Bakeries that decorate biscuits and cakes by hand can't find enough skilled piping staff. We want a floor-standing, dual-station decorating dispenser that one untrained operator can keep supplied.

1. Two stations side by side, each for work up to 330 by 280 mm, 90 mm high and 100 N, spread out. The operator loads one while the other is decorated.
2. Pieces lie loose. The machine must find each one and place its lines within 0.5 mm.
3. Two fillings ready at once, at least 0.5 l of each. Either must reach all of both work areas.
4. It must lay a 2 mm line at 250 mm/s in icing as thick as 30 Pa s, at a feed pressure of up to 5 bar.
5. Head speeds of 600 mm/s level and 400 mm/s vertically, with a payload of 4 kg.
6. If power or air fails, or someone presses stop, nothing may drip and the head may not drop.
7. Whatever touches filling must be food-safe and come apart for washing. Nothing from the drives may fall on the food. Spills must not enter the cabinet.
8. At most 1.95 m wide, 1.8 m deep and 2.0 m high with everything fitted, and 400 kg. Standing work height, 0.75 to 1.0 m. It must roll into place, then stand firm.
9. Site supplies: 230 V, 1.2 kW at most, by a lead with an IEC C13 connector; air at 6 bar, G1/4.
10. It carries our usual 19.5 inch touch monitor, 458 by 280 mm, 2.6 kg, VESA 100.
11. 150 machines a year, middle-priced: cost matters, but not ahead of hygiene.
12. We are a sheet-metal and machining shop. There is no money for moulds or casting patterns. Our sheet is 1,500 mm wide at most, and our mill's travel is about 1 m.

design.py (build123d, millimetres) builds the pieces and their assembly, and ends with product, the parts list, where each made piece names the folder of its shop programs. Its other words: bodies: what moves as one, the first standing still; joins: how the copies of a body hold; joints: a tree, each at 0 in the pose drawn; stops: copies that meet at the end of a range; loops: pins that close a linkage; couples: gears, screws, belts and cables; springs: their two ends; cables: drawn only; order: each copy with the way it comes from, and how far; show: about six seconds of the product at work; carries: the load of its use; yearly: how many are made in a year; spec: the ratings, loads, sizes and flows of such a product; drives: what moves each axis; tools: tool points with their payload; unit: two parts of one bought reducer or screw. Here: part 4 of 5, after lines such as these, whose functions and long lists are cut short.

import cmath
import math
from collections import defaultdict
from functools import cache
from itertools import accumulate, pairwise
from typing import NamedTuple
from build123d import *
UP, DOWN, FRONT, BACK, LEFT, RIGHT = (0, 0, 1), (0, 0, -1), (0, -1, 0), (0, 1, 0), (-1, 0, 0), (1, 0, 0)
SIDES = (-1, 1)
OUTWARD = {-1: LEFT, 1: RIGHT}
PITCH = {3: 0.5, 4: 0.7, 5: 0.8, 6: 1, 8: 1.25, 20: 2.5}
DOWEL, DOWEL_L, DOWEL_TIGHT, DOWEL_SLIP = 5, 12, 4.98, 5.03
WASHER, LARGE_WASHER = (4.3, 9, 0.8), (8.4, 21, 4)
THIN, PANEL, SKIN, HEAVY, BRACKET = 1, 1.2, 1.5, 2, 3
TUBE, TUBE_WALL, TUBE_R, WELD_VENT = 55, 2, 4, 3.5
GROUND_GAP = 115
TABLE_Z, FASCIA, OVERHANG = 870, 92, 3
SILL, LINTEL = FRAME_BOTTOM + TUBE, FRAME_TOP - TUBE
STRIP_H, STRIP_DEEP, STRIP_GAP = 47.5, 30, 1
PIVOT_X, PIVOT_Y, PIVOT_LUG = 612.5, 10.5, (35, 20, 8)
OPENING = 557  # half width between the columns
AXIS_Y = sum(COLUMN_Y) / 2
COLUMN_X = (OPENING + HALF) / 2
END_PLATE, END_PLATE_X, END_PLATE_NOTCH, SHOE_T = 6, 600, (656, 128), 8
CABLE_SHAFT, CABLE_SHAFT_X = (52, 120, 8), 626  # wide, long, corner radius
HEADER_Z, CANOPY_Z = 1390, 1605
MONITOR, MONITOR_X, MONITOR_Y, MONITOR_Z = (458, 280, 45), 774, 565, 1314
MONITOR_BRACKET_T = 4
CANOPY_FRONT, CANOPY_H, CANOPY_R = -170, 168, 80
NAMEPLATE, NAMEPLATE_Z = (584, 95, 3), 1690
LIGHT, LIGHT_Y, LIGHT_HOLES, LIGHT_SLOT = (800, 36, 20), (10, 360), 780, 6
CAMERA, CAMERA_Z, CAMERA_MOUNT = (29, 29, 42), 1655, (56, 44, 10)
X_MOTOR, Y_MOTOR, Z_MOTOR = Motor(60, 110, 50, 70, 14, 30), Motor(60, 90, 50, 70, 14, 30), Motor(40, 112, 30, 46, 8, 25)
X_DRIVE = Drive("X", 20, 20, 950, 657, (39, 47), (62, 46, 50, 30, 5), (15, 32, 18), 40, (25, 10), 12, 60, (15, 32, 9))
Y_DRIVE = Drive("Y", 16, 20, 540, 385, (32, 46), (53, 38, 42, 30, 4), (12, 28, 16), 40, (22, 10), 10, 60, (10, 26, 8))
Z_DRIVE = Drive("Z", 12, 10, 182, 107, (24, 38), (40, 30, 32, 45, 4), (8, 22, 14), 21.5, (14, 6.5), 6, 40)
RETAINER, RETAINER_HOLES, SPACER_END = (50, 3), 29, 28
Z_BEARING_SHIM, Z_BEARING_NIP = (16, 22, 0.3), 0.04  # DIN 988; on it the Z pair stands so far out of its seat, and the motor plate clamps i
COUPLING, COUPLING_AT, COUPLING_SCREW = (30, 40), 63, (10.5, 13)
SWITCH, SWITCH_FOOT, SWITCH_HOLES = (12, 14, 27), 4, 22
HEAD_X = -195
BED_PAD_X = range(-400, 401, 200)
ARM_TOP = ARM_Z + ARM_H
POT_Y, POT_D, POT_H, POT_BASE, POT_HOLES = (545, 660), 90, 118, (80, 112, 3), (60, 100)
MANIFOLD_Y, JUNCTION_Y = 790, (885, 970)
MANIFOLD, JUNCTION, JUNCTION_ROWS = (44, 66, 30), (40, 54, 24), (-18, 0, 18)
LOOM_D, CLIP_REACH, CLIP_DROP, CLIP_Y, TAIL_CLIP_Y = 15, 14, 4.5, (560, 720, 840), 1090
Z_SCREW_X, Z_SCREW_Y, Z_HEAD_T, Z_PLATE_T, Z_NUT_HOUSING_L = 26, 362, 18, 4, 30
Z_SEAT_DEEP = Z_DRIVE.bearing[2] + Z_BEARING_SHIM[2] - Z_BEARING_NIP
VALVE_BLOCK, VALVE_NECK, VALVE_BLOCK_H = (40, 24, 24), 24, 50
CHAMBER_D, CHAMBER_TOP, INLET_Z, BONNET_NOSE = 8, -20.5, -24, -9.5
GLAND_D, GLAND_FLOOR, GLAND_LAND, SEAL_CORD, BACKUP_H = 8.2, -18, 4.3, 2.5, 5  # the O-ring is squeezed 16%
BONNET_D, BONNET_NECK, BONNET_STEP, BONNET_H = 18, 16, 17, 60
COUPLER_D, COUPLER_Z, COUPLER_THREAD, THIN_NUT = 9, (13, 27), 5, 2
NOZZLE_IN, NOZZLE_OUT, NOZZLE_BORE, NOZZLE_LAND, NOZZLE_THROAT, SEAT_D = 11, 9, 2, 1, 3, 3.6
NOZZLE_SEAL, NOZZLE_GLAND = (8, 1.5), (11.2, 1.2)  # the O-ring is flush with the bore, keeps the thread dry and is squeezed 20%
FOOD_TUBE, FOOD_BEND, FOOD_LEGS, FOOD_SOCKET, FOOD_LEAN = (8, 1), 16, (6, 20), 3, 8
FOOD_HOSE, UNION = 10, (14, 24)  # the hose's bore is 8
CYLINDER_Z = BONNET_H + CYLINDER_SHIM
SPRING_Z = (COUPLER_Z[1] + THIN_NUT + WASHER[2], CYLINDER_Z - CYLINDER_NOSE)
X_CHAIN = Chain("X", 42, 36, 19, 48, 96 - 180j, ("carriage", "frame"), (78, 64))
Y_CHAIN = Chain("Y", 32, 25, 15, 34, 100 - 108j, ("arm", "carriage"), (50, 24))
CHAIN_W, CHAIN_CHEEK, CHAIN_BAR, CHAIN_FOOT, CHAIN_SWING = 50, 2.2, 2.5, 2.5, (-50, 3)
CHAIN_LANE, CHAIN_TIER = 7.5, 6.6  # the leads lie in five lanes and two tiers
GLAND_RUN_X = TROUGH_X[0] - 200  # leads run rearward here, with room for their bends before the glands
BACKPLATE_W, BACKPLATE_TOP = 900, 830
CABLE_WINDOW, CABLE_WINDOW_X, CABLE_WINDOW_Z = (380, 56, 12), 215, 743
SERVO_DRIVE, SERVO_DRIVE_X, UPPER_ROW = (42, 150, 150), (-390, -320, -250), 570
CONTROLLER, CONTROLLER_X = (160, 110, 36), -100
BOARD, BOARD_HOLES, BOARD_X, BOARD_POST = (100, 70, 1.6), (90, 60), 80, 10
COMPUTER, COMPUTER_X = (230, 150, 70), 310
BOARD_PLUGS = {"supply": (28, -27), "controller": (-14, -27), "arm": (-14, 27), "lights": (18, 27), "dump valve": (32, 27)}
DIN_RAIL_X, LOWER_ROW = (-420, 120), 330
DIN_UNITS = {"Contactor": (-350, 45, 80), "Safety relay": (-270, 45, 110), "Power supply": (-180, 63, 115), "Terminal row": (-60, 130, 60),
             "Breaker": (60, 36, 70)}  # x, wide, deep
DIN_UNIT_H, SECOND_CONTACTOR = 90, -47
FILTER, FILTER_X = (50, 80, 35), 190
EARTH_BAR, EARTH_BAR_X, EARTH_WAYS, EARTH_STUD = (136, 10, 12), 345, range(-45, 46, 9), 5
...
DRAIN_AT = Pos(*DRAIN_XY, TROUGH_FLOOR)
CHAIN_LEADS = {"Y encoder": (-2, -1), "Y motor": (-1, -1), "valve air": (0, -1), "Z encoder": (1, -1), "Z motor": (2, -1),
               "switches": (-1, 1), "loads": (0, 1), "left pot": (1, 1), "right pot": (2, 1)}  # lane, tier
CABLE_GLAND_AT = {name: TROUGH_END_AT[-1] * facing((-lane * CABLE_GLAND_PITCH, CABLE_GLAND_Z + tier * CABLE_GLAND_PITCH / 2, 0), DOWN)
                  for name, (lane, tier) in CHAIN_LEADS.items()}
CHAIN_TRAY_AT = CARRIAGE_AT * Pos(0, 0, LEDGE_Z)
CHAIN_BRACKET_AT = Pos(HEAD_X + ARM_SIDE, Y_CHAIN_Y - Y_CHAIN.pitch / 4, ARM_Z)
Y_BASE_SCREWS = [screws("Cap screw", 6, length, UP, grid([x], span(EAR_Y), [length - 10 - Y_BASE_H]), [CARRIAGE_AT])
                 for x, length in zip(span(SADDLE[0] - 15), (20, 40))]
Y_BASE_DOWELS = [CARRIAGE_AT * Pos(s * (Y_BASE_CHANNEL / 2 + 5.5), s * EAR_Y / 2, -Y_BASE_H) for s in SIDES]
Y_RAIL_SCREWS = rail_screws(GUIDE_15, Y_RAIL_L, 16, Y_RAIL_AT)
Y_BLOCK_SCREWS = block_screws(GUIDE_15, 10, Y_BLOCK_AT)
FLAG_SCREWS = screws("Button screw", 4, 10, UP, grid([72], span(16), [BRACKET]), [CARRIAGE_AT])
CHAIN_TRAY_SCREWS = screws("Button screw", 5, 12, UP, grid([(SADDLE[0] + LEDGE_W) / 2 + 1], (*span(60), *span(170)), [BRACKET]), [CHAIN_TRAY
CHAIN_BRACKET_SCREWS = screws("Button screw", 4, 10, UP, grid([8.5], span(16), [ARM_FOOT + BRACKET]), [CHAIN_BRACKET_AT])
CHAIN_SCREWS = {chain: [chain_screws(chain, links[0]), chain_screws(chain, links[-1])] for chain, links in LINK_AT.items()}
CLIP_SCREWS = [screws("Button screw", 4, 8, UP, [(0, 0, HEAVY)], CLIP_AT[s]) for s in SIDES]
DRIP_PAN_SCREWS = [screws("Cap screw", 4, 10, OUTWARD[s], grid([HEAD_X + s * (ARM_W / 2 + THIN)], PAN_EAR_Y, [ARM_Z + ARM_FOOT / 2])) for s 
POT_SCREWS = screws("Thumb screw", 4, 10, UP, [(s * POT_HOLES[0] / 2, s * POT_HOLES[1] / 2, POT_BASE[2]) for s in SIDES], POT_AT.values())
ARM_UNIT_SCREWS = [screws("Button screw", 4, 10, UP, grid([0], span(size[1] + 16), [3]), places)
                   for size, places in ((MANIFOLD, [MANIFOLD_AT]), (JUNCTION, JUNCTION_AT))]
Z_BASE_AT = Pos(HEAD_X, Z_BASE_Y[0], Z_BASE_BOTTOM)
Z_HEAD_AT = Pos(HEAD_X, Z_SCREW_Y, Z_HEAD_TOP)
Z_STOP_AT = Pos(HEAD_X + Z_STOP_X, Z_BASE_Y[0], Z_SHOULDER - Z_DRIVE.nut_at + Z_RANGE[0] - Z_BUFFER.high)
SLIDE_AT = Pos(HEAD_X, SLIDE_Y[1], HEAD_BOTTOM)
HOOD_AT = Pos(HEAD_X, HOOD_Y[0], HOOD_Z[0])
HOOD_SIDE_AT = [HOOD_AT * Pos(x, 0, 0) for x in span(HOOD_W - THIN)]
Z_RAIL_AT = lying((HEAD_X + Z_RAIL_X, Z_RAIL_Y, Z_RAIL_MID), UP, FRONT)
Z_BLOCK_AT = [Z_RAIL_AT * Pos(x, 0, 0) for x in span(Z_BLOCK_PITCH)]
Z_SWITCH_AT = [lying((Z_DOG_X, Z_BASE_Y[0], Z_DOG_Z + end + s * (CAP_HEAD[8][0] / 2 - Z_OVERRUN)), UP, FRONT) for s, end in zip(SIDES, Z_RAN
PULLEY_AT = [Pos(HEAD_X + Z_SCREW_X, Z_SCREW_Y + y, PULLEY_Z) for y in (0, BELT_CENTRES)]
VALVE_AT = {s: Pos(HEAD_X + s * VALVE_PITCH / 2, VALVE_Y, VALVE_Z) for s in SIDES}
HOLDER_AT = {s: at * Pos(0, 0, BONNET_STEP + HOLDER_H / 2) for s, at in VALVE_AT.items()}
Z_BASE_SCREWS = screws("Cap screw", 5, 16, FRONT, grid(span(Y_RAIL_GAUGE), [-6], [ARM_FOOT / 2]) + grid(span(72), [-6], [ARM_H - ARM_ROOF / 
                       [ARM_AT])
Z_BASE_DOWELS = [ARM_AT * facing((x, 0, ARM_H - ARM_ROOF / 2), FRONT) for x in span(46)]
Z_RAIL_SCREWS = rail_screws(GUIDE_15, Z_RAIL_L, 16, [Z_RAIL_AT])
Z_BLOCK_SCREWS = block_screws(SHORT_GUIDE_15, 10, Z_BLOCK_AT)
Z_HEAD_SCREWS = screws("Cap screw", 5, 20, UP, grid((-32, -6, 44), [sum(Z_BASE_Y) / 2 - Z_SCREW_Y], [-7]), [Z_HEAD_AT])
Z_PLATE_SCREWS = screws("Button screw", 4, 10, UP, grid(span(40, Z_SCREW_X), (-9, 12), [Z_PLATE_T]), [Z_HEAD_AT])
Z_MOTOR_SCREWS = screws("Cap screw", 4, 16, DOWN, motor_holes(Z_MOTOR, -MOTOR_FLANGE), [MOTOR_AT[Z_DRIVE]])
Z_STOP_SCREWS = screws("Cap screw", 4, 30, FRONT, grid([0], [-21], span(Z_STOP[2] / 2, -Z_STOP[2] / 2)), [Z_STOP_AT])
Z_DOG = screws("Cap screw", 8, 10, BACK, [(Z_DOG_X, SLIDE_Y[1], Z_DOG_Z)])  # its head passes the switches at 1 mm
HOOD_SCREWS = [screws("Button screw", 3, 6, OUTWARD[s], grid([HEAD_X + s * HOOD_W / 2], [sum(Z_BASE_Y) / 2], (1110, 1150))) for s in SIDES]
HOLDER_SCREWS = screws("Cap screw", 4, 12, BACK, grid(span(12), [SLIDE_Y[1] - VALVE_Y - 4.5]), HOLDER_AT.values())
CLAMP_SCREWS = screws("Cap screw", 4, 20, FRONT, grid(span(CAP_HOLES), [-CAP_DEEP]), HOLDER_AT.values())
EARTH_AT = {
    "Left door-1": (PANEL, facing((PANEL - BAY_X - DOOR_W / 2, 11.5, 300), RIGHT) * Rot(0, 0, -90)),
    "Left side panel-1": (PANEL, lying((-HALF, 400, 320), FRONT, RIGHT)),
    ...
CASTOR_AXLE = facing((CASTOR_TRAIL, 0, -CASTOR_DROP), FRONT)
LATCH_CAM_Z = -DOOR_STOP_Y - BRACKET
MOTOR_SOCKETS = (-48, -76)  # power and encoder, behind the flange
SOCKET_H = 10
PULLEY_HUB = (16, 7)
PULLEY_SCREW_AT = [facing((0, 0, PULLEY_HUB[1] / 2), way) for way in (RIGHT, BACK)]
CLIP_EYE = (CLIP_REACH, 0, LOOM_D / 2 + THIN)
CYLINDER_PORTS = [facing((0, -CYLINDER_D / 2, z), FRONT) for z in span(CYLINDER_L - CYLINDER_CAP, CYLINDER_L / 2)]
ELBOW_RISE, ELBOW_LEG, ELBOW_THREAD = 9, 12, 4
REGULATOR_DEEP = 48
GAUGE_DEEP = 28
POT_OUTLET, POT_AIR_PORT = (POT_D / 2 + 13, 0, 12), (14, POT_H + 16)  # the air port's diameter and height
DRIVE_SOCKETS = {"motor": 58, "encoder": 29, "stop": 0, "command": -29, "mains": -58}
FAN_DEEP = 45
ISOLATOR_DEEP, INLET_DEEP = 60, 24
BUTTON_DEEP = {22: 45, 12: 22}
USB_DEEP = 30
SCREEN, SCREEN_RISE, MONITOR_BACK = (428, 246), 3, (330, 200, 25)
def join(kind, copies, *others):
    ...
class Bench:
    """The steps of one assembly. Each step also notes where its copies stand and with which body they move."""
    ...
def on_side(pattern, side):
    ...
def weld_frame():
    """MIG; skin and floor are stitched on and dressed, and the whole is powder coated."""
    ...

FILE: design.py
def wire_backplate():
    bench = Bench("control gear")
    backplate = bench.put("Backplate", BACKPLATE_AT)
    bench.clinch(backplate, 2 * HEAVY, *UNIT_SCREWS)
    for pattern, t in ((DIN_RAIL_SCREWS, THIN), (BOARD_POSTS, 0), (EARTH_BAR_SCREWS, EARTH_BAR[2])):
        bench.clinch(backplate, t + HEAVY, pattern)
    bench.edge("Window edging", [on_backplate(x, CABLE_WINDOW_Z) for x in span(2 * CABLE_WINDOW_X)], *backplate)
    rail = bench.put("DIN rail", DIN_RAIL_AT, FRONT)
    bench.screw(DIN_RAIL_SCREWS)
    units = [("Contactor", DIN_UNITS["Contactor"][0] + SECOND_CONTACTOR), *[(piece, x) for piece, (x, _, _) in DIN_UNITS.items()]]
    for piece, x in units:  # they also clip on and off from the front
        join("clamp", bench.put(piece, on_backplate(x, LOWER_ROW), RIGHT, DIN_RAIL_X[1] - x + 60), *rail)
    for piece, at, pattern in zip(("Servo drive", "Motion controller", "Computer", "Mains filter"),
                                  (SERVO_DRIVE_AT, CONTROLLER_AT, COMPUTER_AT, FILTER_AT), UNIT_SCREWS):
        bench.put(piece, at, FRONT)
        bench.screw(pattern)
    bench.screw(BOARD_POSTS)
    bench.put("Output board", BOARD_AT, FRONT)
    bench.screw(BOARD_SCREWS)
    bench.put("Earth bar", EARTH_BAR_AT, FRONT)  # on the bare zinc
    bench.screw(EARTH_BAR_SCREWS)
    return bench


def weld_worktop():
    """TIG, tight all round: nothing that is spilt on the worktop reaches the cabinet."""
    sink = Bench("trough weldment")
    trough = sink.put("Chain trough", TROUGH_AT)
    ends = sink.put("Gland plate", TROUGH_END_AT[-1], LEFT) + sink.put("Trough end", TROUGH_END_AT[1], RIGHT)
    nuts = [place * facing((0, 0, -CHAIN_BAR - CHAIN_FOOT - SKIN), DOWN) for place in CHAIN_SCREWS[X_CHAIN][1].seats]
    join("weld", ends + sink.put("Drain pipe", DRAIN_AT, DOWN) + sink.put("Cap nut", nuts, DOWN), *trough)
    sink.earth(ends[0])
    bench = Bench("worktop weldment")
    top = bench.put("Worktop", WORKTOP_AT)
    join("weld", bench.put("Rear deck", WORKTOP_AT, BACK), *top)
    bench.add(sink, DOWN, 100)
    join("weld", trough + ends + bench.put("Shaft collar", SHAFT_COLLAR_AT) + bench.put("Tray pin", TRAY_PIN_AT, DOWN), *top)
    bench.clinch(top, 2 * SKIN, BUTTON_PLATE_SCREWS)  # the hardened kind, for stainless sheet
    bench.put("Cable gland", CABLE_GLAND_AT.values(), RIGHT, 15)
    bench.round_corner((0, 0, TROUGH_DEEP))
    bench.put("Gland nut", [at * facing((0, 0, -SKIN), DOWN) for at in CABLE_GLAND_AT.values()], LEFT, 15)
    bench.round_corner((0, 0, -TROUGH_DEEP))
    return bench


def screw_with_nut(drive, nut_body):
    name, at = drive.name, DRIVE_AT[drive]
    bench = Bench(f"{name} drive", nut_body)
    bench.unit([(f"{name} ball screw", SHAFT_AT[drive], f"{name} screw"), (f"{name} ball nut", NUT_AT[drive])])
    bench.put(f"{name} nut housing", NUT_AT[drive], way_of(at, DOWN), drive.nut_at + drive.end_at + 5)
    bench.screw(FLANGE_SCREWS[drive], *NUT_BUFFERS[drive])
    return bench


def fixed_bearing(bench, drive):
    at = SHAFT_AT[drive] * Pos(0, 0, -drive.bearing[2])
    way = UP if drive is Z_DRIVE else way_of(at)
    bench.unit([(f"{drive.name} bearing outer rings", at), (f"{drive.name} bearing inner rings", at, f"{drive.name} screw")], way, 25)


def build_drive(drive, body, nut_body):
    """Screw, nut, both bearings, coupling and motor of X or Y."""
    name, at, turning = drive.name, DRIVE_AT[drive], f"{drive.name} screw"
    shaft, tail = SHAFT_AT[drive], SHAFT_AT[drive] * Pos(0, 0, drive.thread)
    tail_way, motor_way = way_of(at), way_of(at, DOWN)
    housing = Bench(f"{name} housing", body)
    housing.put(f"{name} drive housing", at)
    fixed_bearing(housing, drive)
    housing.put(f"{name} retainer", shaft, tail_way)
    housing.screw(RETAINER_SCREWS[drive])
    bench = screw_with_nut(drive, nut_body)
    bench.add(housing, motor_way, 70)
    bench.put(f"{name} spacer", shaft * Pos(0, 0, -SPACER_END), motor_way, 85, turning)
    bench.put(f"{name} lock nut", shaft * facing((0, 0, -SPACER_END), DOWN), motor_way, 75, turning)
    coupling = bench.put(f"{name} coupling", at * Pos(0, 0, -COUPLING_AT), motor_way, 60, turning)
    bench.unit([(f"{name} motor", MOTOR_AT[drive], body), (f"{name} rotor", MOTOR_AT[drive], turning)], motor_way, 40)
    bench.screw(MOTOR_SCREWS[drive], body=body)
    join("clamp", coupling, f"{name} ball screw-1", f"{name} rotor-1")
    rings = bench.unit([(f"{name} tail outer ring", tail, body), (f"{name} tail inner ring", tail, turning)], tail_way, 20)
    clip = bench.put(f"{name} circlip", tail * Pos(0, 0, drive.tail[2]), tail_way, 10, turning)
    bench.put(f"{name} tail block", TAIL_AT[drive], tail_way, 30, body)  # the outer ring floats in it
    join("press", rings[1:], f"{name} ball screw-1")
    join("snap", clip, f"{name} ball screw-1")
    return bench


def press_dowels(bench, dowels, into):
    join("press", bench.put("Dowel", [d * Pos(0, 0, -DOWEL_L / 2) for d in dowels], way_of(dowels[0]), 15), *into)


def fit_switches(bench, places):
    bench.put("Proximity switch", places, way_of(places[0]))
    bench.screw(switch_screws(places))


def fit_x_axis(line):
    shims = [Pos(p) * Rot(0, 0, 180 * (p[1] < AXIS_Y)) for p in pad_bolts(BED_PAD_X, TABLE_Z)]
    line.put("Bed shim", shims)  # each slides out for peeling, with the bed in place
    bed = line.put("X bed", BED_AT)
    line.screw(BED_BOLTS)
    line.put("X rail", X_RAIL_AT)
    line.screw(X_RAIL_SCREWS)
    for pair in (X_BLOCK_AT[2:], X_BLOCK_AT[:2]):
        line.put("Guide block 20", pair, LEFT, 480, "carriage")
    press_dowels(line, HOUSING_DOWELS[X_DRIVE] + TAIL_DOWELS[X_DRIVE], bed)
    line.add(build_drive(X_DRIVE, "frame", "carriage"))
    line.screw(HOUSING_SCREWS[X_DRIVE], TAIL_SCREWS[X_DRIVE])
    fit_switches(line, X_SWITCH_AT)
    saddle = Bench("saddle", "carriage")
    press_dowels(saddle, Y_BASE_DOWELS, saddle.put("Saddle", SADDLE_AT))
    saddle.screw(*X_BUFFERS)
    line.add(saddle)
    line.screw(X_BLOCK_SCREWS, NUT_HOUSING_SCREWS[X_DRIVE], body="carriage")
    line.put("Buffer post", BUFFER_POST_AT)
    line.screw(BUFFER_POST_SCREWS, beyond=30)
    line.put("X cover", X_COVER_AT)
    line.screw(X_COVER_SCREWS)


def chain_carrier(piece, at, body, *patterns):
    bench = Bench(piece.lower(), body)
    bench.clinch(bench.put(piece, at), CHAIN_BAR + CHAIN_FOOT + BRACKET, *patterns)
    return bench


def build_arm():
    bench = Bench("Y axis", "arm")
    arm = bench.put("Arm", ARM_AT)
    press_dowels(bench, HOUSING_DOWELS[Y_DRIVE] + TAIL_DOWELS[Y_DRIVE], arm)
    press_dowels(bench, Z_BASE_DOWELS, arm)
    bench.add(build_drive(Y_DRIVE, "arm", "carriage"), DOWN, 70)
    bench.screw(HOUSING_SCREWS[Y_DRIVE], TAIL_SCREWS[Y_DRIVE])
    bench.put("Y rail", Y_RAIL_AT, DOWN)
    bench.screw(Y_RAIL_SCREWS)
    for pair, way in ((Y_BLOCK_AT[:2], FRONT), (Y_BLOCK_AT[2:], BACK)):
        bench.put("Guide block 15", pair, way, 500, "carriage")
    bench.put("Y base", CARRIAGE_AT, DOWN, 60, "carriage")
    bench.screw(Y_BLOCK_SCREWS, NUT_HOUSING_SCREWS[Y_DRIVE], body="carriage")
    fit_switches(bench, Y_SWITCH_AT)
    bench.add(chain_carrier("Chain bracket", CHAIN_BRACKET_AT, "arm", CHAIN_SCREWS[Y_CHAIN][0]), RIGHT)
    bench.put("Solenoid manifold", MANIFOLD_AT)
    bench.put("Junction box", JUNCTION_AT)
    for side in SIDES:
        bench.put("Hose clip", CLIP_AT[side], OUTWARD[side])
    bench.screw(CHAIN_BRACKET_SCREWS, *ARM_UNIT_SCREWS, *CLIP_SCREWS)
    fit_head(bench)
    bench.put("Drip pan", DRIP_PAN_AT, DOWN, 80)
    bench.screw(*DRIP_PAN_SCREWS)
    return bench


def elbow_places(side):
    """The filling's elbow, then those for the opening and the closing air."""
    food = VALVE_AT[side] * facing((0, FOOD_SOCKET - VALVE_BLOCK[1] / 2, INLET_Z), FRONT)
    lower, upper = (VALVE_AT[side] * Pos(0, 0, CYLINDER_Z) * port for port in CYLINDER_PORTS)
    return food * Rot(0, 0, side * FOOD_LEAN), lower * Rot(0, 0, -side * 15), upper * Rot(0, 0, -side * 90)


def union_place(side):
    return elbow_places(side)[0] * facing((0, FOOD_BEND + FOOD_LEGS[1], FOOD_BEND + FOOD_LEGS[0]), BACK)


def build_valve(side, hand):
    at, needle = VALVE_AT[side], f"{hand.lower()} needle"
    food, *air = elbow_places(side)
    bench = Bench(f"{hand.lower()} valve", "slide")
    valve = bench.put("Valve block", at)
    join("weld", bench.put("Food elbow", food, FRONT, 10), *valve)  # TIG, purged
    bench.put("Needle seal", at * Pos(0, 0, GLAND_FLOOR + SEAL_CORD / 2), UP, 20)
    bench.put("Needle guide", at, UP, 20)
    bench.put("Valve bonnet", at, UP, 15)
    tip = Bench(f"{hand.lower()} nozzle", "slide")
    tip.put("Nozzle", at * Pos(0, 0, -VALVE_BLOCK_H))
    tip.put("Nozzle seal", at * Pos(0, 0, NOZZLE_IN - NOZZLE_GLAND[1] / 2 - VALVE_BLOCK_H), UP, 15)
    bench.add(tip, DOWN, 15)
    bench.put("Cylinder shim", at * Pos(0, 0, BONNET_H), UP, 10)  # chosen so that the ports face the front
    actuator = Bench(f"{hand.lower()} actuator", needle)
    cylinder = at * Pos(0, 0, CYLINDER_Z)
    actuator.unit([("Valve cylinder", cylinder, "slide"), ("Stroke screw", cylinder, "slide"), ("Valve piston", cylinder)])
    actuator.put("Closing spring", at * Pos(0, 0, SPRING_Z[0]), DOWN, 30, "slide")
    actuator.put("Washer M4", at * Pos(0, 0, SPRING_Z[0] - WASHER[2]), DOWN, 10)
    actuator.put("Jam nut", at * Pos(0, 0, COUPLER_Z[1]), DOWN, 10)
    actuator.put("Needle coupler", at * Pos(0, 0, COUPLER_Z[0]), DOWN, 10)
    stem = Bench(f"{hand.lower()} stem", needle)
    stem.put("Needle", at)
    stem.put("Jam nut", at * Pos(0, 0, COUPLER_Z[0] - THIN_NUT), UP, 10)
    actuator.add(stem, DOWN, 10)
    bench.add(actuator, UP, 110)
    bench.put("Air elbow", air, FRONT, 10)
    return bench


def fit_belt(drive):
    """The belt doesn't pass over a flange, so it goes on with both pulleys; then the motor is drawn back, and its screws are tightened."""
    places, bodies = (PULLEY_AT[0] * Rot(0, 0, -90), PULLEY_AT[1]), ("Z screw", "Z rotor")
    bench = Bench("Z pulleys", "arm")
    bench.step([bench.copy(*pulley) for pulley in zip(("Screw pulley", "Motor pulley"), places, bodies)], UP, 25)
    bench.lay("Z belt", [PULLEY_AT[0] * Pos(0, 0, PULLEY_HUB[1] + 1.5)], "wound")  # an endless belt, looped round the loose pulleys
    drive.add(bench, UP, 25)
    for at, body, shaft in zip(places, bodies, (Z_DRIVE.end_d, Z_MOTOR.shaft)):
        for hole in (at * place for place in PULLEY_SCREW_AT):  # the right one bears on the shaft's flat
            drive.put("Set screw", hole * Pos(0, 0, shaft / 2 + 4 - 0.5 * (way_of(hole) == RIGHT)), way_of(hole), 10, body)

def fit_head(line):
    line.put("Z base", Z_BASE_AT, FRONT)
    line.screw(Z_BASE_SCREWS)
    line.put("Z rail", Z_RAIL_AT, FRONT)
    line.screw(Z_RAIL_SCREWS)
    for at in Z_BLOCK_AT:
        line.put("Short guide block 15", at, UP, 190, "slide")
    fit_switches(line, Z_SWITCH_AT)
    line.put("Z stop", Z_STOP_AT, FRONT)
    line.screw(Z_STOP_SCREWS)
    head = Bench("Z housing", "arm")
    head.put("Z head block", Z_HEAD_AT)
    head.put("Z bearing shim", Z_HEAD_AT * Pos(Z_SCREW_X, 0, -Z_SEAT_DEEP), UP, 25)  # chosen so that the outer rings stand 0.02 to 0.07 proud
    fixed_bearing(head, Z_DRIVE)
    drive = screw_with_nut(Z_DRIVE, "slide")
    drive.add(head, UP, 50)
    drive.put("Z lock nut", Z_HEAD_AT * Pos(Z_SCREW_X, 0, Z_BEARING_NIP), UP, 30, "Z screw")
    drive.put("Z motor plate", Z_HEAD_AT, body="arm")
    drive.screw(Z_PLATE_SCREWS, body="arm")
    drive.unit([("Z motor", MOTOR_AT[Z_DRIVE], "arm"), ("Z rotor", MOTOR_AT[Z_DRIVE], "Z rotor")], DOWN, 27)
    drive.put("Z nut plate", MOTOR_AT[Z_DRIVE] * Pos(0, 0, Z_PLATE_T), body="arm")
    drive.screw(Z_MOTOR_SCREWS, body="arm", beyond=Z_MOTOR.length)
    fit_belt(drive)
    line.add(drive, UP, 200)
    line.screw(Z_HEAD_SCREWS, beyond=15)
    slide = Bench("Z slide", "slide")
    slide.put("Z slide", SLIDE_AT)
    slide.put("Valve holder", HOLDER_AT.values(), FRONT)
    slide.screw(HOLDER_SCREWS, Z_DOG)
    line.add(slide, FRONT)
    line.screw(Z_BLOCK_SCREWS, NUT_HOUSING_SCREWS[Z_DRIVE], body="slide")
    hood = Bench("hood weldment", "arm")
    join("weld", hood.put("Hood", HOOD_AT), *[hood.put("Hood side", at, OUTWARD[s])[0] for s, at in zip(SIDES, HOOD_SIDE_AT)])  # TIG
    line.add(hood, UP, 160)
    line.screw(*HOOD_SCREWS)
    for side, hand in HANDS:
        line.add(build_valve(side, hand), FRONT)
    line.put("Valve cap", HOLDER_AT.values(), FRONT, 30, "slide")
    line.screw(CLAMP_SCREWS, body="slide")
    for k, side in enumerate(SIDES, 1):
        join("clamp", [f"Valve holder-{k}", f"Valve cap-{k}"], f"Valve bonnet-{k}")
        join("clamp", line.put("Hose union", union_place(side), way_of(union_place(side)), 14, "slide"), f"Food elbow-{k}")
        line.round_corner((0, -30, 0))


def fit_chains(line):
    line.put("Y flag", CARRIAGE_AT, RIGHT, 60, "carriage")
    line.screw(FLAG_SCREWS, body="carriage")
    line.add(chain_carrier("Chain tray", CHAIN_TRAY_AT, "carriage", CHAIN_SCREWS[Y_CHAIN][1], CHAIN_SCREWS[X_CHAIN][0]), RIGHT, 100)
    line.screw(CHAIN_TRAY_SCREWS, body="carriage")
    for chain, way in ((Y_CHAIN, RIGHT), (X_CHAIN, UP)):
        kinds = ["end", *[("outer", "inner")[k % 2] for k in range(1, chain.links - 1)], "end"]
        line.unit([(f"{chain.name} chain {kind} link", at, body) for kind, at, body in zip(kinds, LINK_AT[chain], link_bodies(chain))], way, 220)
        for pattern, body in zip(CHAIN_SCREWS[chain], chain.ends):
            line.screw(pattern, body=body)


def weld_portal():
    jig = Bench("portal weldment")
    header = jig.put("Header", HEADER_AT)
    for side, hand in HANDS:
        bench = Bench(f"{hand.lower()} column")
        post = bench.put(f"{hand} column", COLUMN_AT[side])
        carried = [(SPLASH_SCREWS, HEAVY), (GUSSET_SCREWS, BRACKET), (COLUMN_PLATE_SCREWS, SKIN), (COLUMN_COVER_SCREWS[side], THIN)]
        for pattern, t in carried + [(MONITOR_BRACKET_SCREWS, MONITOR_BRACKET_T)] * (side > 0):
            bench.clinch(post, t + HEAVY, on_side(pattern, side))
            bench.round_corner((0, 0, CANOPY_Z - TABLE_Z))
        if side > 0:
            join("weld", bench.put("Tie bar", TIE_BAR_AT, RIGHT, 140), *post)
            bench.earth(*post)  # lug and nut follow after coating
        jig.add(bench, OUTWARD[side])
        ends = [jig.put("Column end plate", end_plate_at(side, z), way, 20)[0] for z, way in ((TABLE_Z, DOWN), (CANOPY_Z - END_PLATE, UP))]
        join("weld", post, *header, *ends)
    return jig


def bolt_in_columns(line, pattern):
    """Through the open sides of the columns."""
    for side in SIDES:
        bolts = on_side(pattern, side)
        line.put("Large washer", [place * Pos(0, 0, -LARGE_WASHER[2]) for place in bolts.seats], OUTWARD[side], 100)
        line.screw(bolts)
        line.round_corner((side * 100, 0, 0))


def build_canopy():
    """Its clinch nuts are pressed into the loose sheets, before these are laid in the jig"""
    jig = Bench("canopy weldment")
    floor = jig.put("Canopy floor", CANOPY_AT)
    ribs = [jig.put(f"{hand} canopy rib", CANOPY_AT)[0] for _, hand in HANDS]
    for side, rib in zip(SIDES, ribs):
        join("weld", jig.put("Canopy shoe", end_plate_at(side, CANOPY_Z + SKIN + HEAVY)), rib)
        jig.clinch([rib], SKIN + HEAVY, on_side(HATCH_SIDE_SCREWS, side))
    bars = jig.put("Hatch bar", HATCH_BAR_AT)
    join("weld", ribs + bars, *floor)
    jig.rivet(HATCH_BAR_SCREWS, *bars * 3)
    bridge = jig.put("Camera bridge", CANOPY_AT)
    join("weld", bridge, *ribs)
    jig.clinch(bridge, CAMERA_MOUNT[2] + HEAVY, CAMERA_MOUNT_SCREWS)
    front = jig.put("Canopy front", CANOPY_AT, FRONT, 560)
    jig.clinch(front, NAMEPLATE[2] + SKIN, NAMEPLATE_SCREWS)
    jig.round_corner((0, 0, CANOPY_H))
    bands = front + jig.put("Canopy rear", CANOPY_AT, BACK, 560)
    join("weld", bands, *floor, *ribs, *jig.put("Canopy lid", CANOPY_AT))
    join("weld", bands[:1], bands[1])
    return jig


def fit_vision(line):
    for (side, hand), at, mount, pattern in zip(HANDS, CAMERA_AT, CAMERA_MOUNT_AT, CAMERA_SCREWS):
        camera = Bench(f"{hand.lower()} camera")
        camera.put("Camera", at)
        camera.put("Lens", at, DOWN, 10)
        camera.put("Camera mount", mount, BACK)
        camera.screw(pattern)
        line.add(camera, DOWN, 100)
    line.screw(CAMERA_MOUNT_SCREWS)
    line.round_corner((0, 0, -120))
    panel = Bench("light panel")
    panel.put("Light panel", CANOPY_AT)
    panel.put("Light bar", LIGHT_AT)
    panel.screw(LIGHT_SCREWS)
    line.add(panel, DOWN)
    line.screw(HATCH_SIDE_SCREWS, HATCH_BAR_SCREWS)
    line.put("Monitor bracket", MONITOR_BRACKET_AT, FRONT)
    line.screw(MONITOR_BRACKET_SCREWS)
    line.unit([("Monitor", MONITOR_AT), ("Monitor screen", MONITOR_AT * Pos(0, SCREEN_RISE, MONITOR[2] - 3))], FRONT)
    line.screw(MONITOR_SCREWS)


def fit_button(bench, name, d, at):
    bench.unit([(f"{name} body", at), (f"{name} cap", at)], FRONT, BUTTON_DEEP[d] + 5)
    bench.put(f"Panel nut M{d}", at * facing((0, 0, -SKIN), DOWN), BACK, BUTTON_DEEP[d] + 5)


def fit_controls(line):
    left, right, stop, start = (Bench(f"{name} plate") for name in ("regulator", "blank", "stop", "start"))
    face = left.put("Regulator plate", COLUMN_PLATE_AT[-1])
    left.put("Regulator", REGULATOR_AT, BACK, 30)
    left.put("Regulator nut", REGULATOR_AT, FRONT, 30)
    for at in GAUGE_AT:
        join("snap", left.unit([("Pressure switch", at), ("Pressure display", at * Pos(0, 3, 4))], FRONT, 35)[:1], *face)
    right.put("Blank plate", COLUMN_PLATE_AT[1])
    right.put("Blanking plug", BLANK_AT, FRONT, 15)
    right.put("Panel nut M12", BLANK_AT * facing((0, 0, -SKIN), DOWN), BACK, 15)
    stop.put("Stop plate", BUTTON_PLATE_AT[-1])
    fit_button(stop, "Stop button", 22, STOP_AT)
    start.put("Start plate", BUTTON_PLATE_AT[1])
    fit_button(start, "Reset button", 22, RESET_AT)
    fit_button(start, "Small button", 12, START_AT)
    for group in (left, right, stop, start):
        line.add(group, FRONT)
    line.screw(COLUMN_PLATE_SCREWS, BUTTON_PLATE_SCREWS)


def fit_shelf(line):
    for side, hand in HANDS:
        bench = Bench(f"{hand.lower()} gusset")
        bench.clinch(bench.put(f"{hand} gusset", GUSSET_AT[side]), SKIN + BRACKET, SHELF_SCREWS[side > 0])
        line.add(bench, BACK)
    line.screw(GUSSET_SCREWS)
    line.put("Shelf", SHELF_AT, BACK, 360)
    for pattern in SHELF_SCREWS:
        line.screw(pattern)
        line.round_corner((0, 0, 60))


def close_cabinet(line):
    for k, at in enumerate(TIE_BAR_AT, 1):
        join("tie", line.lay("Cable tie", [at], "tied"), f"Tie bar-{k}")
    for side, hand in HANDS:
        line.put(f"{hand} column cover", COLUMN_COVER_AT[side], OUTWARD[side])
        line.screw(COLUMN_COVER_SCREWS[side])
        wall = Bench(f"{hand.lower()} side")
        panel = wall.put(f"{hand} side panel", SIDE_PANEL_AT[side])
        fittings = [("Isolator", ISOLATOR_AT, ISOLATOR_SCREWS),
                    ("Mains inlet", INLET_AT, INLET_SCREWS)] if side > 0 else [("Air unit", AIR_UNIT_AT, AIR_UNIT_SCREWS)]
        for piece, at, pattern in [("Filter fan", FAN_AT[side], FAN_SCREWS[side]), *fittings]:
            wall.clinch(panel, 3 + PANEL, pattern)
            wall.put(piece, at, OUTWARD[side], 70)
            wall.screw(pattern)
        wall.earth(*panel)
        line.add(wall, OUTWARD[side], 70)
        line.screw(SIDE_PANEL_SCREWS[side])
    join("snap", line.put("Monitor grommet", MONITOR_GROMMET_AT, RIGHT, 10), "Right column cover-1")
    for (_, hand), at in zip(HANDS, REAR_PANEL_AT):
        wall = Bench(f"{hand.lower()} rear panel")
        wall.earth(*wall.put("Rear panel", at))
        line.add(wall, BACK)
    line.screw(REAR_PANEL_SCREWS)


def hang_doors(line):
    line.put("Left strip", STRIP_AT[-1], FRONT)
    sockets = Bench("right strip")
    sockets.put("Right strip", STRIP_AT[1])
    sockets.put("USB socket", USB_AT, BACK)
    sockets.screw(USB_SCREWS)
    fit_button(sockets, "Small button", 12, POWER_BUTTON_AT)
    line.add(sockets, FRONT)
    line.screw(STRIP_SCREWS, beyond=STRIP_H + 5)
    line.round_corner((0, -40, 0))
    for k, at in enumerate(DOOR_STOP_AT, 1):
        join("glue", line.put("Door pad", at, FRONT), f"Door stop-{k}")
    line.put("Pivot washer", [Pos(x, PIVOT_Y, SILL) for x in span(2 * PIVOT_X)], UP, 10)
    for side, hand in HANDS:
        at, latch = LATCH_AT[side], f"{hand.lower()} latch"
        bench = Bench(f"{hand.lower()} door", f"{hand.lower()} door")
        bench.earth(*bench.put(f"{hand} door", DOOR_AT[side]), (0, 40, 0))
        bench.unit([("Latch housing", at), ("Latch handle", at, latch)], FRONT, 35)
        bench.screw(LATCH_SCREWS[side])
        line.add(bench, FRONT)
        line.screw(on_side(LOWER_PIVOTS, side), on_side(UPPER_PIVOTS, side), beyond=2 * TUBE)  # a door comes off once its lower pivot is backed out
        line.put("Latch cam", at * Rot(0, 0, 90 + 90 * side), BACK, 50, latch)
        line.put("Washer M4", at * facing((0, 0, LATCH_CAM_Z - 3), DOWN), BACK, 50, latch)
        line.screw(screws("Button screw", 4, 8, DOWN, [(0, 0, LATCH_CAM_Z - 3.8)], [at]), body=latch, beyond=40)


def build_machine():
    """Screws on the axes, pulleys and doors are set with threadlocker; guides and ball screws take food-grade (H1) grease."""
    line = Bench("machine")
    line.steps = weld_frame().steps
    hang_doors(line)
    for at in CASTOR_AT:
        line.unit([("Castor fork", at), ("Castor wheel", at * CASTOR_AXLE)], DOWN)
    line.screw(CASTOR_SCREWS, beyond=100)
    for k, at in enumerate(FOOT_AT, 1):
        foot = Bench(f"foot {k}")
        foot.unit([("Foot", at), ("Foot pad", at)])
        foot.put("Foot nut", at * Pos(0, 0, GROUND_GAP - 18), UP, 70)
        line.add(foot, DOWN)
    line.add(wire_backplate(), FRONT, 15)
    line.round_corner((0, 0, 700))
    line.screw(BACKPLATE_TOP_SCREWS, BACKPLATE_FOOT_SCREWS)
    line.add(weld_worktop(), UP, 100)
    join("glue", ["Front bearer-1", *[f"Deck rib-{k}" for k in range(1, 5)]], "Worktop-1")  # bedded in polymer adhesive
    fit_x_axis(line)
    line.add(build_arm())
    line.screw(*Y_BASE_SCREWS, body="carriage")
    fit_chains(line)
    line.put("Pressure pot", POT_AT.values(), UP, 20, "arm")  # they come off by hand for filling and washing
    line.screw(POT_SCREWS, body="arm")
    line.add(weld_portal(), UP, 400)
    bolt_in_columns(line, COLUMN_BOLTS)
    join("glue", line.put("Splash wall", SPLASH_AT, FRONT), "Worktop-1")  # bedded in food-grade silicone
    line.screw(SPLASH_SCREWS)
    line.add(build_canopy())
    line.edge("Canopy edging", [Pos(CABLE_SHAFT_X, AXIS_Y, CANOPY_Z + SKIN + HEAVY)], "Canopy floor-1")
    line.put("Nameplate", NAMEPLATE_AT, FRONT)
    line.screw(NAMEPLATE_SCREWS)
    bolt_in_columns(line, CANOPY_BOLTS)
    fit_controls(line)
    fit_vision(line)
    fit_shelf(line)
    close_cabinet(line)
    join("rests", line.put("Tray", TRAY_AT.values(), UP, 20), "Worktop-1")
    return line.steps


HANDS = ((-1, "Left"), (1, "Right"))
ORDER = build_machine()



MAINS, EARTH, LOW_VOLTS, DATA, SENSOR = (7, "grey plastic"), (4, "#9fbf2a green-yellow plastic"), (5, "#23408e plastic"), (6, "black plastic"), (3.5, "black plastic")
MOTOR_POWER, ENCODER, AIR, PILOT_AIR, FOOD = (6.5, "black rubber"), (6, "black rubber"), (6, "black plastic"), (4, "black plastic"), (FOOD_HOSE, "black plastic")


def run(kind, body, *corners):
    """Straight runs from corner to corner, with bends of four diameters where there is room."""
    points = [Vector(corners[0]), *[Vector(b) for a, b in pairwise(corners) if Vector(a) != Vector(b)]]
    legs = [b - a for a, b in pairwise(points)]
    room = [leg.length * (0.9 if k in (0, len(legs) - 1) else 0.48) for k, leg in enumerate(legs)]
    ways = [leg.normalized() for leg in legs]
    through = [(points[0], ways[0])]
    for corner, (before, after), free in zip(points[1:], pairwise(ways), pairwise(room)):
        back = min(4 * kind[0] * math.tan(math.radians(before.get_angle(after)) / 2), *free)
        through += [(corner - before * back, before), (corner + after * back, after)] if back > 0.5 else [(corner, after)]
    return [[body, point, way] for point, way in (*through, (points[-1], ways[-1]))]


def cable(kind, *through):
    return {"d": kind[0], "finish": kind[1], "through": [[body, [round(v, 1) for v in point], [round(v, 3) for v in Vector(way).normalized()]]
                                                         for body, point, way in through]}


def lead(kind, *corners, body="frame"):
    return cable(kind, *run(kind, body, *corners))


def point_on(place, *point):
    return (place * Pos(*point)).position


def at_level(point, z):
    return Vector(point.X, point.Y, z)


# Terminals on the backplate, each as the corners by which its lead leaves

def din(name, dx, end, out=22):
    """end: 1 above, -1 below."""
    return [point_on(on_backplate(DIN_UNITS[name][0], LOWER_ROW), dx, end * DIN_UNIT_H / 2, out)]


def plug(place, x, y, z, stub=30):
    return [point_on(place, x, y, z), point_on(place, x, y, z + stub)]


def drive_plug(axis, socket):
    return plug(SERVO_DRIVE_AT[axis], 0, DRIVE_SOCKETS[socket], SERVO_DRIVE[2] + SOCKET_H, {"motor": 26, "mains": 26, "stop": 44}.get(socket, 35))


def controller_plug(dx, row, stub=30):
    return plug(CONTROLLER_AT, dx, 40 * row, CONTROLLER[2] + SOCKET_H, stub)


def board_plug(name):
    return plug(BOARD_AT, *BOARD_PLUGS[name], BOARD[2], 45)


def computer_port(dx, end):
    return [point_on(COMPUTER_AT, dx, end * COMPUTER[1] / 2, 35)]


def filter_tab(end):
    return [point_on(FILTER_AT, 12, end * FILTER[1] / 2, 22)]


def link(kind, a, b, z, body="frame"):
    """From one terminal to another, level at z in between."""
    return lead(kind, *a, at_level(a[-1], z), at_level(b[-1], z), *b[::-1], body=body)


def rearward(terminal, rise, y, x):
    """From a terminal through the backplate's window, and across the cabinet at y to x."""
    z = CABLE_WINDOW_Z + rise
    return [*terminal, at_level(terminal[-1], z), Vector(terminal[-1].X, y, z), Vector(x, y, z)]


def up_column(side, x, y, top, z=800):
    """From inside the cabinet over the side rail, and up a column's shaft."""
    return [Vector(side * (x - 80), y, z), Vector(side * x, y, z), Vector(side * x, y, top)]


def to_column(terminal, rise, side, x, y, top):
    return [*rearward(terminal, rise, y, side * (x - 80)), *up_column(side, x, y, top, 815 + rise)]


def power_wiring():
    inlet, isolator = point_on(INLET_AT, 0, 0, -INLET_DEEP), [plug(ISOLATOR_AT, 0, y, -ISOLATOR_DEEP, -50) for y in span(24)]
    fans = [plug(at, 52, -52, -FAN_DEEP, -60) for at in FAN_AT.values()]
    return [
        lead(MAINS, inlet, at_level(isolator[0][1], inlet.Z), *isolator[0][::-1]),
        link(MAINS, [*isolator[1], Vector(isolator[1][1].X, 210, isolator[1][1].Z)], din("Breaker", 0, 1, 48), 410),
        link(MAINS, din("Breaker", 0, -1), filter_tab(-1), 250),
        link(MAINS, filter_tab(1), din("Terminal row", 55, 1), 425),
        link(MAINS, din("Terminal row", -55, -1), din("Power supply", 0, -1), 252),
        link(MAINS, din("Terminal row", -44, 1, 12), din("Contactor", SECOND_CONTACTOR, 1, 12), 415),
        link(MAINS, din("Contactor", SECOND_CONTACTOR - 8, -1, 55), din("Contactor", 8, -1, 55), 245),
        *[link(MAINS, din("Contactor", dx, 1, out), drive_plug(axis, "mains"), 465) for axis, (dx, out) in enumerate(((-16, 55), (-5, 55), (6, 55)))],
        link(LOW_VOLTS, din("Power supply", 0, 1), din("Terminal row", -55, 1), 400),
        link(LOW_VOLTS, din("Terminal row", 33, 1, 35), computer_port(-100, -1), 440),
        link(LOW_VOLTS, din("Terminal row", 11, 1), controller_plug(40, -1), 450),
        link(LOW_VOLTS, din("Terminal row", -33, -1, 38), din("Safety relay", 0, -1, 38), 260),
        *[link(SENSOR, fan, din("Terminal row", dx, -1, 44), 222) for fan, dx in zip(fans, (-11, 11))],
        *[link(LOW_VOLTS, din("Safety relay", dx, 1), din("Contactor", x + 16, 1), z) for dx, x, z in ((-16, 0, 400), (-5, SECOND_CONTACTOR, 408))],
        link(LOW_VOLTS, din("Safety relay", 5, 1, 55), board_plug("supply"), 432),
    ]


def earth_wiring():
    """A wire of its own from the earth bar to the terminals, to each stud and to the inlet."""
    ends = {copy: [point_on(at, x, 0, 3.6) for x in (22, 45)] for copy, (_, at) in EARTH_AT.items()}
    ends["Right column-1"] += [Vector(609, y, z) for y, z in ((690, 1015), (690, 765), (600, 765))]
    for side, hand in HANDS:
        ends[f"{hand} door-1"] += [Vector(side * 600, y, z) for y, z in ((50, 240), (90, 320), (150, 320))]  # slack for the door's swing
    ways = [point_on(EARTH_BAR_AT, x, -EARTH_BAR[1] / 2, EARTH_BAR[2] / 2) for x in EARTH_WAYS]
    wires = [link(EARTH, ways[:1], din("Terminal row", 55, -1, 10), 235)]
    for k, (way, end) in enumerate(zip(ways[1:], [*ends.values(), plug(INLET_AT, 0, 10, -INLET_DEEP, -25) + [point_on(INLET_AT, -45, 10, -49)]])):
        side, z = (-1, 210 - 6 * k) if k < 2 else (1, 200 + 6 * k)
        wires.append(lead(EARTH, way, at_level(way, z), (side * (BACKPLATE_W / 2 + 50), way.Y, z), at_level(end[-1], z), *end[::-1]))
    return wires


def control_wiring():
    stop, reset, start = (plug(at, 0, 0, -BUTTON_DEEP[d], -stub) for at, d, stub in ((STOP_AT, 22, 40), (RESET_AT, 22, 40), (START_AT, 12, 85)))
    sockets = [*[plug(at, 0, 0, -USB_DEEP, -50) for at in USB_AT], plug(POWER_BUTTON_AT, 0, 0, -BUTTON_DEEP[12], -110)]
    return [
        *[link(DATA, controller_plug(-66 + 14 * axis, -1), drive_plug(axis, "command"), 474 + 7 * axis) for axis in range(3)],
        *[link(SENSOR, din("Safety relay", -16, 1, 70 + 10 * axis), drive_plug(axis, "stop"), 420 + 7 * axis) for axis in range(3)],
        link(SENSOR, din("Safety relay", 16, 1, 70), controller_plug(-10, -1), 415),
        link(SENSOR, [point + (6, 0, 6) for point in drive_plug(2, "stop")], [point - (10, 0, 0) for point in board_plug("controller")], 498),
        link(DATA, controller_plug(66, -1), computer_port(-80, -1), 465),
        link(DATA, controller_plug(54, -1, 40), board_plug("controller"), 480),
        link(LOW_VOLTS, [*stop, stop[1] + (70, 0, 0)], din("Safety relay", -5, 1, 85), 405),
        link(LOW_VOLTS, [*reset, reset[1] - (70, 0, 0)], din("Safety relay", 5, 1, 85), 405),
        link(SENSOR, [*start, start[1] - (30, 0, 0)], controller_plug(26, -1, 50), 420),
        *[link(SENSOR, socket, computer_port(60 + 20 * k, -1), 470) for k, socket in enumerate(sockets)],
    ]


def motor_plug(drive, motor, socket, stub):
    return [point_on(MOTOR_AT[drive], 0, motor.flange / 2 + SOCKET_H + out, MOTOR_SOCKETS[socket]) for out in (stub, 0)]


def x_axis_wiring():
    power, encoder = motor_plug(X_DRIVE, X_MOTOR, 0, 68), motor_plug(X_DRIVE, X_MOTOR, 1, 54)
    limit, home, far = (point_on(at, side * SWITCH[0] / 2, 0, 18) for at, side in zip(X_SWITCH_AT, (-1, -1, 1)))
    z = limit.Z
    return [
        lead(MOTOR_POWER, *to_column(drive_plug(0, "motor"), -20, 1, 644, 776, power[0].Z), (644, power[0].Y, power[0].Z), *power),
        lead(ENCODER, *to_column(drive_plug(0, "encoder"), -12, 1, 630, 768, 965), (630, encoder[0].Y, 965), *encoder),
        lead(SENSOR, *to_column(controller_plug(-66, 1), 12, -1, 608, 672, z), (-608, limit.Y, z), limit),
        lead(SENSOR, *to_column(controller_plug(-56, 1), 12, -1, 616, 680, z), (-616, 628, z), (-OPENING + 10, 628, z), (limit.X - 8, 622, z),
             (home.X - 18, 622, z), home - (8, 0, 0), home),
        lead(SENSOR, *to_column(controller_plug(66, 1), 20, 1, 608, 682, z), (545, 682, z), (545, far.Y, z), far),
    ]


def monitor_lead(port, rise, y, width, low):
    """Through the column's grommet, over the back of the monitor and in a slack loop to its socket."""
    grommet, middle = MONITOR_GROMMET_AT.position + (0, y - 676, 0), 812
    inside = run(DATA, "frame", *to_column(computer_port(port, 1), rise, 1, 622, y, 1000), (622, grommet.Y, 1060), (622, grommet.Y, grommet.Z),
                 grommet)
    behind = MONITOR_Y - 13 + y - 676
    return cable(DATA, *inside, ["frame", (middle - width - 30, behind + 35, 1195), (0.5, -1, 0.2)],
                 ["frame", (middle - width, behind, 1168), (0.25, 0, -1)],
                 ["frame", (middle, behind, low), RIGHT], ["frame", (middle + width, behind, 1170), UP],
                 ["frame", (middle + width, behind, MONITOR_Z - MONITOR_BACK[1] / 2), UP])


def vision_wiring():
    light_ends = [[point_on(at, side * (LIGHT[0] / 2 + out), 0, LIGHT[2] / 2) for out in (0, 30)]
                  for at, side in ((LIGHT_AT[1], 1), (LIGHT_AT[1], -1), (LIGHT_AT[0], -1))]
    cameras = [plug(at, 0, 0, CAMERA[2], 30) for at in CAMERA_AT]
    return [
        *[lead(DATA, *to_column(computer_port(port, 1), 4, 1, 634, y, top.Z), (x, y, top.Z), (x, top.Y, top.Z), top, end)
          for (end, top), port, x, y in zip(cameras, (-40, -60), (0, 330), (680, 672))],
        lead(LOW_VOLTS, *to_column(board_plug("lights"), -4, 1, 645, 676, 1670), (645, LIGHT_Y[1], 1670), at_level(light_ends[0][1], 1670),
             *light_ends[0][::-1]),
        link(LOW_VOLTS, *light_ends[1:], 1675),
        monitor_lead(20, 12, 672, 58, 1103),
        monitor_lead(0, 12, 680, 50, 1112),
    ]


def on_arm(x, y, up):
    return Vector(HEAD_X + x, y, ARM_TOP + up)


def in_loom(side, y, out, up):
    """A place in the bundle that runs through the clips on one side of the arm."""
    eye = point_on(CLIP_AT[side][0], *CLIP_EYE)
    return Vector(eye.X + side * out, y, eye.Z + up)


def within(chain, aside, up):
    """A lead's way from a chain's fixed end to its moving one; round the bend its tier changes sides."""
    ways = [way_of(at, LEFT) for at in LINK_AT[chain][:-1]] + [way_of(CHAIN_AT[chain], RIGHT)]
    heights = [-up] * (chain.links - 1) + [up]
    return [[body, point_on(at, 0, aside, z), way] for body, at, z, way in zip(link_bodies(chain), LINK_AT[chain], heights, ways)][::-1]

def through_x_chain(kind, name, start):
    """From the cabinet through the lead's gland, and on to the carriage."""
    lane, tier = CHAIN_LEADS[name]
    gland, chain = CABLE_GLAND_AT[name].position, within(X_CHAIN, lane * CHAIN_LANE, tier * CHAIN_TIER / 2)
    entry = chain[0][1]
    return [*run(kind, "frame", *start, at_level(gland - (130, 0, 0), start[-1].Z), gland - (55, 0, 0), gland + (40, 0, 0), entry - (45, 0, 0), entry),
            *chain[1:]]


def through_chains(kind, name, start, *on_the_arm):
    """On through the Y chain, and rearward out of it to where the first corner on the arm lies."""
    lane, tier = CHAIN_LEADS[name]
    x_chain, y_chain = through_x_chain(kind, name, start), within(Y_CHAIN, -lane * CHAIN_LANE, -tier * CHAIN_TIER / 2)
    leaves, enters, ends = x_chain[-1][1], y_chain[0][1], y_chain[-1][1]
    return cable(kind, *x_chain, ["carriage", (enters.X, leaves.Y - leaves.X + enters.X, leaves.Z + 12), (0, -1, 0.4)],
                 *y_chain[:-1], *run(kind, "arm", ends, (ends.X, on_the_arm[0].Y, ends.Z), *on_the_arm))


def to_gland(terminal, rise, name):
    return rearward(terminal, rise, CABLE_GLAND_AT[name].position.Y, 0)[:-1]


def round_to_gland(terminal, rise, name, aside=0):
    """First across the cabinet, away from the gland plate."""
    route = rearward(terminal, rise, 600 + aside, GLAND_RUN_X + aside)
    return [*route, Vector(route[-1].X, CABLE_GLAND_AT[name].position.Y, route[-1].Z)]


def arm_trunk():
    def turn(name):
        return LINK_AT[Y_CHAIN][0].position.Y + 62 - CHAIN_LEADS[name][0] * CHAIN_LANE

    def to_z_motor(name, socket):
        end, up, top = motor_plug(Z_DRIVE, Z_MOTOR, socket, 26 + 9 * socket), (-3.5, 3.7)[socket], 121 - 22 * socket
        return [in_loom(1, turn(name), 0, up), in_loom(1, 510 + 12 * socket, 0, up), on_arm(78 - 8 * socket, 500 + 12 * socket, top),
                at_level(end[0], ARM_TOP + top), *end]

    def from_board(name, k):
        return round_to_gland([point + (12 * k - 6, 0, 0) for point in board_plug("arm")], -20, name, 10 * (k + 1))

    sockets = ((MOTOR_POWER, "motor"), (ENCODER, "encoder"))
    return [
        *[through_chains(kind, f"Y {name}", to_gland(drive_plug(1, name), -4 + 8 * k, f"Y {name}"), motor_plug(Y_DRIVE, Y_MOTOR, k, 0)[1])
          for k, (kind, name) in enumerate(sockets)],
        *[through_chains(kind, f"Z {name}", round_to_gland(drive_plug(2, name), 12 + 8 * k, f"Z {name}"), *to_z_motor(f"Z {name}", k))
          for k, (kind, name) in enumerate(sockets)],
        through_chains(DATA, "loads", from_board("loads", 0), on_arm(46, turn("loads"), 17), on_arm(46, JUNCTION_Y[0], 17),
                       on_arm(JUNCTION[0] / 2, JUNCTION_Y[0], 17)),
        through_chains(DATA, "switches", from_board("switches", 1), on_arm(10, turn("switches"), 14), on_arm(10, JUNCTION_Y[1] + JUNCTION[1] / 2, 14)),
        through_chains(AIR, "valve air", to_gland(plug(AIR_UNIT_AT, -24, 0, -12, -80), -12, "valve air"), on_arm(46, turn("valve air"), 9),
                       on_arm(46, MANIFOLD_Y + 18, 9), on_arm(MANIFOLD[0] / 2, MANIFOLD_Y + 18, 9)),
    ]


def arm_wiring():
    """The front box feeds brake and solenoids from the switched 24 V; the rear one feeds the switches, and has a supply of its own."""
    def socket(box, side, row):
        return point_on(JUNCTION_AT[box], 10 * side, JUNCTION_ROWS[row], JUNCTION[2] + 6)

    def by_loom(start, y, place, end):
        return link(SENSOR, [*start, in_loom(-1, y, *place), in_loom(-1, end.Y, *place)], [end], ARM_TOP + 55, "arm")

    lower, upper = (plug(at, 0, 0, 0, -95) for at in Z_SWITCH_AT)
    y_switches = [[point_on(at, 0, SWITCH[1] / 2 + up, 8 + 5 * k) for up in (0, 22)] for k, at in enumerate(Y_SWITCH_AT)]
    brake = [point_on(MOTOR_AT[Z_DRIVE], -12, Z_MOTOR.flange / 2 - 1.5 + out, -98) for out in (0, 42)]
    return [
        *[link(SENSOR, [*way, Vector(way[1].X, socket(1, 1, row).Y, way[1].Z)], [socket(1, 1, row)], ARM_TOP + 55, "arm")
          for row, way in enumerate(y_switches)],
        *[link(SENSOR, [point_on(MANIFOLD_AT, 10 * side, 22, MANIFOLD[2] + 26)], [socket(0, side, 1)], ARM_TOP + 75, "arm") for side in SIDES],
        by_loom([*brake, at_level(in_loom(-1, brake[1].Y, -2, 0), brake[1].Z)], brake[1].Y, (-2, 4.5), socket(0, -1, 0)),
        by_loom([*upper, on_arm(-36, 475, 145), on_arm(-74, 462, 139), on_arm(-80, 462, 88), on_arm(-66, 466, 47)], 470, (2, 4.5), socket(1, -1, 0)),
        by_loom(lower, 530, (0, 0), socket(1, -1, 1)),
    ]


def to_pot(k, start):
    """Through the X chain, in a loop round the arm's left side that takes up Y, and by the clips to a pot's lid."""
    (port, port_z), place, leaves = POT_AIR_PORT, (2.4 * SIDES[k], -4.5), POT_Y[k] + 45 * (1 - k)
    chain, aside = through_x_chain(PILOT_AIR, ("left pot", "right pot")[k], start), 5 * k
    lid, corner = on_arm(0, POT_Y[k], port_z), on_arm(-64, leaves, port_z)
    foot = at_level(corner, in_loom(-1, leaves, *place).Z)
    return cable(PILOT_AIR, *chain, ["carriage", (HEAD_X + 70, chain[-1][1].Y, 972), (-1, 0, -0.15)],
                 ["carriage", (HEAD_X - 100, 1050 + aside, 900), (-1, 0.45, -0.2)], ["carriage", (HEAD_X - 158 - aside, 1135, 935), (0.1, 0.7, 1)],
                 ["arm", on_arm(-102 - aside, 1180, -48), (0.55, -0.2, 0.8)],
                 *run(PILOT_AIR, "arm", in_loom(-1, TAIL_CLIP_Y + 20, *place), in_loom(-1, leaves + 48, *place),
                      foot + (0, 27, 0), foot, corner, lid + (corner - lid).normalized() * port / 2))


def pot_air():
    """Each pot has a regulator and a gauge of its own."""
    tubes = []
    for k, (regulator, gauge, name) in enumerate(zip(REGULATOR_AT, GAUGE_AT, ("left pot", "right pot"))):
        source, feed, tap, out = plug(AIR_UNIT_AT, 16 * k - 8, 0, -12, -50), *(plug(regulator, x, 0, -REGULATOR_DEEP, -stub)
                                                                               for x, stub in ((12, 110 - 12 * k), (0, 30), (-12, 84 - 12 * k)))
        up, down = (up_column(-1, -end.X, end.Y, end.Z) for end in (feed[1], out[1]))
        tubes += [lead(AIR, *source, at_level(up[0], source[0].Z), *up, feed[0]),
                  lead(PILOT_AIR, *tap, at_level(tap[1], gauge.position.Z), point_on(gauge, 0, 0, -GAUGE_DEEP)),
                  to_pot(k, to_gland([out[0], *down[::-1]], 4 - 8 * k, name)),
                  lead(SENSOR, *to_column(controller_plug(-40 + 10 * k, 1), 20, -1, COLUMN_X - 8, 700 + 8 * k, gauge.position.Z + 8),
                       point_on(gauge, 8, 8, -GAUGE_DEEP))]
    dump = plug(AIR_UNIT_AT, 24, 0, -12, -30)
    route = rearward(board_plug("dump valve"), -20, 360, -560)
    return [*tubes, lead(SENSOR, *route, at_level(route[-1], dump[0].Z), *dump[::-1])]


def head_loop(side, outlet, spread, *over):
    """In a loop beside the hood that takes up the Z stroke, and over to one of a valve's fittings."""
    return [["arm", on_arm(side * (167 - spread) + 6, 372, 15 + 8 * side), (0, -1, 0.45)],
            *[["slide", (HEAD_X + side * x, y, z), (side * dx, dy, dz)] for (x, y, z), (dx, dy, dz) in over],
            *[["slide", point_on(outlet, 0, 0, z), way_of(outlet, DOWN)] for z in (12, 0)]]


def valve_hoses(side):
    opening, closing = (elbow * facing((0, ELBOW_LEG - 4, ELBOW_RISE), BACK) for elbow in elbow_places(side)[1:])

    def pilot(port_y, out, y):
        port, loom = on_arm(side * MANIFOLD[0] / 2, MANIFOLD_Y - port_y, 13), in_loom(side, MANIFOLD_Y - port_y, out, 0)
        return run(PILOT_AIR, "arm", port, at_level(loom, port.Z), loom, in_loom(side, y, out, 0), in_loom(side, y, 30, 0))

    outlet = point_on(POT_AT[side], *POT_OUTLET)
    return [
        cable(PILOT_AIR, *pilot(22, -5.1, 423), *head_loop(side, opening, 13, ((104, 312, 1138), (-1, -0.3, -0.1)))),
        cable(PILOT_AIR, *pilot(12, 5.1, 429), *head_loop(side, closing, 8, ((95, 300, 1151), (-1, -0.35, 0)))),
        cable(FOOD, *run(FOOD, "arm", outlet, on_arm(side * 92, outlet.Y, 4), on_arm(side * 94, 480, -12)),
              *head_loop(side, union_place(side), 0, ((95, 286, 1157), (-1, -0.35, 0)), ((10, 274, 1065), (-0.1, 0, -1)))),
    ]


CABLES = [*power_wiring(), *earth_wiring(), *control_wiring(), *x_axis_wiring(), *vision_wiring(), *arm_trunk(), *arm_wiring(), *pot_air(),
          *valve_hoses(-1), *valve_hoses(1)]


# ---------------------------------------------------------------- parts list

PAINT, BLACK_PAINT, BRUSHED, DARK_STEEL = "#c9ccbf paint", "#131311 paint", "brushed stainless steel", "#77756a stainless steel"
ANODISED, BLACK_ANODISED, BLACK_PLASTIC, GREY_PLASTIC = "aluminium", "#141414 anodised aluminium", "black plastic", "grey plastic"

MADE = [
    ("mild steel S235", PAINT, ["Left front post", "Right front post", "Left rear post", "Right rear post", "Front centre post", "Rear centre post",
                                "Sill rail", "Lintel rail", "Floor rail", "Rear rail", "Side rail", "Axis bearer", "Tray bearer", "Pad", "Foot plate",
                                "Pivot lug", "Column end plate", "Canopy shoe", "Hatch bar"]),
    ("steel DC01", PAINT, ["Floor", "Cable tray", "Front bearer", "Deck rib", "Door stop", "Front skin", "Left side panel", "Right side panel",
                           "Rear panel", "Left strip", "Right strip", "Left column", "Right column", "Tie bar", "Left column cover",
                           "Right column cover", "Header", "Left gusset", "Right gusset", "Canopy front", "Canopy rear", "Canopy floor",
                           "Canopy lid", "Left canopy rib", "Right canopy rib", "Camera bridge"]),
    ("steel DC01", BLACK_PAINT, ["Left door", "Right door", "Shelf", "X cover"]),
    ("structural steel S355", BLACK_PAINT, ["Monitor bracket", "Y flag", "Chain tray", "Chain bracket"]),
    ("galvanised steel DX51D", "zinc steel", ["Backplate"]),
    ("stainless steel 304", BRUSHED, ["Worktop", "Rear deck", "Shaft collar", "Chain trough", "Trough end", "Gland plate", "Drain pipe", "Splash wall",
                                      "Hood", "Hood side", "Drip pan", "Z motor plate", "Z nut plate", "X retainer", "Y retainer", "X spacer",
                                      "Y spacer", "Closing spring"]),
    ("stainless steel 304", DARK_STEEL, ["Stop plate", "Start plate", "Regulator plate", "Blank plate"]),
    ("stainless steel 316", "stainless steel", ["Valve block", "Food elbow", "Valve bonnet", "Needle", "Nozzle"]),
    ("aluminium 6061-T6", ANODISED, ["X drive housing", "Y drive housing", "X tail block", "Y tail block", "X nut housing", "Y nut housing",
                                     "Z nut housing", "Z head block", "Camera mount", "Valve holder", "Valve cap", "X bed", "Buffer post"]),
    ("aluminium 6061-T6", BLACK_ANODISED, ["Tray", "Saddle", "Y base", "Z base", "Z stop", "Z slide"]),
    ("aluminium 6063-T6", BLACK_ANODISED, ["Arm"]),
    ("aluminium 5052-H32", PAINT, ["Light panel"]),
    ("acrylic", "#f2e743 plastic", ["Nameplate"]),
    ("PTFE", "white plastic", ["Needle guide"]),
    ("FR4", "green plastic", ["Output board"]),
]


def threads(male, d, pitch, z, at=((0, 0),)):
    places = [p if isinstance(p, Location) else Pos(*p) for p in at]
    return [{"male": male, "d": d, "pitch": pitch, "from": (p * Pos(0, 0, z[0])).position, "to": (p * Pos(0, 0, z[1])).position} for p in places]


def bought(name, material, finish, grams, *thread_lists):
    return {"bought": name, "material": material, "finish": finish, "grams": grams, "threads": sum(thread_lists, [])}


def standoff_entry(pattern, high, material, grams):
    d, pitch = pattern.d, PITCH[pattern.d]
    return bought(f"hexagon standoff M{d} x {high}, male and female", material, material, grams, threads(True, d, pitch, (0, -pattern.length)),
                  threads(False, d, pitch, (high, high - 2.2 * d)))
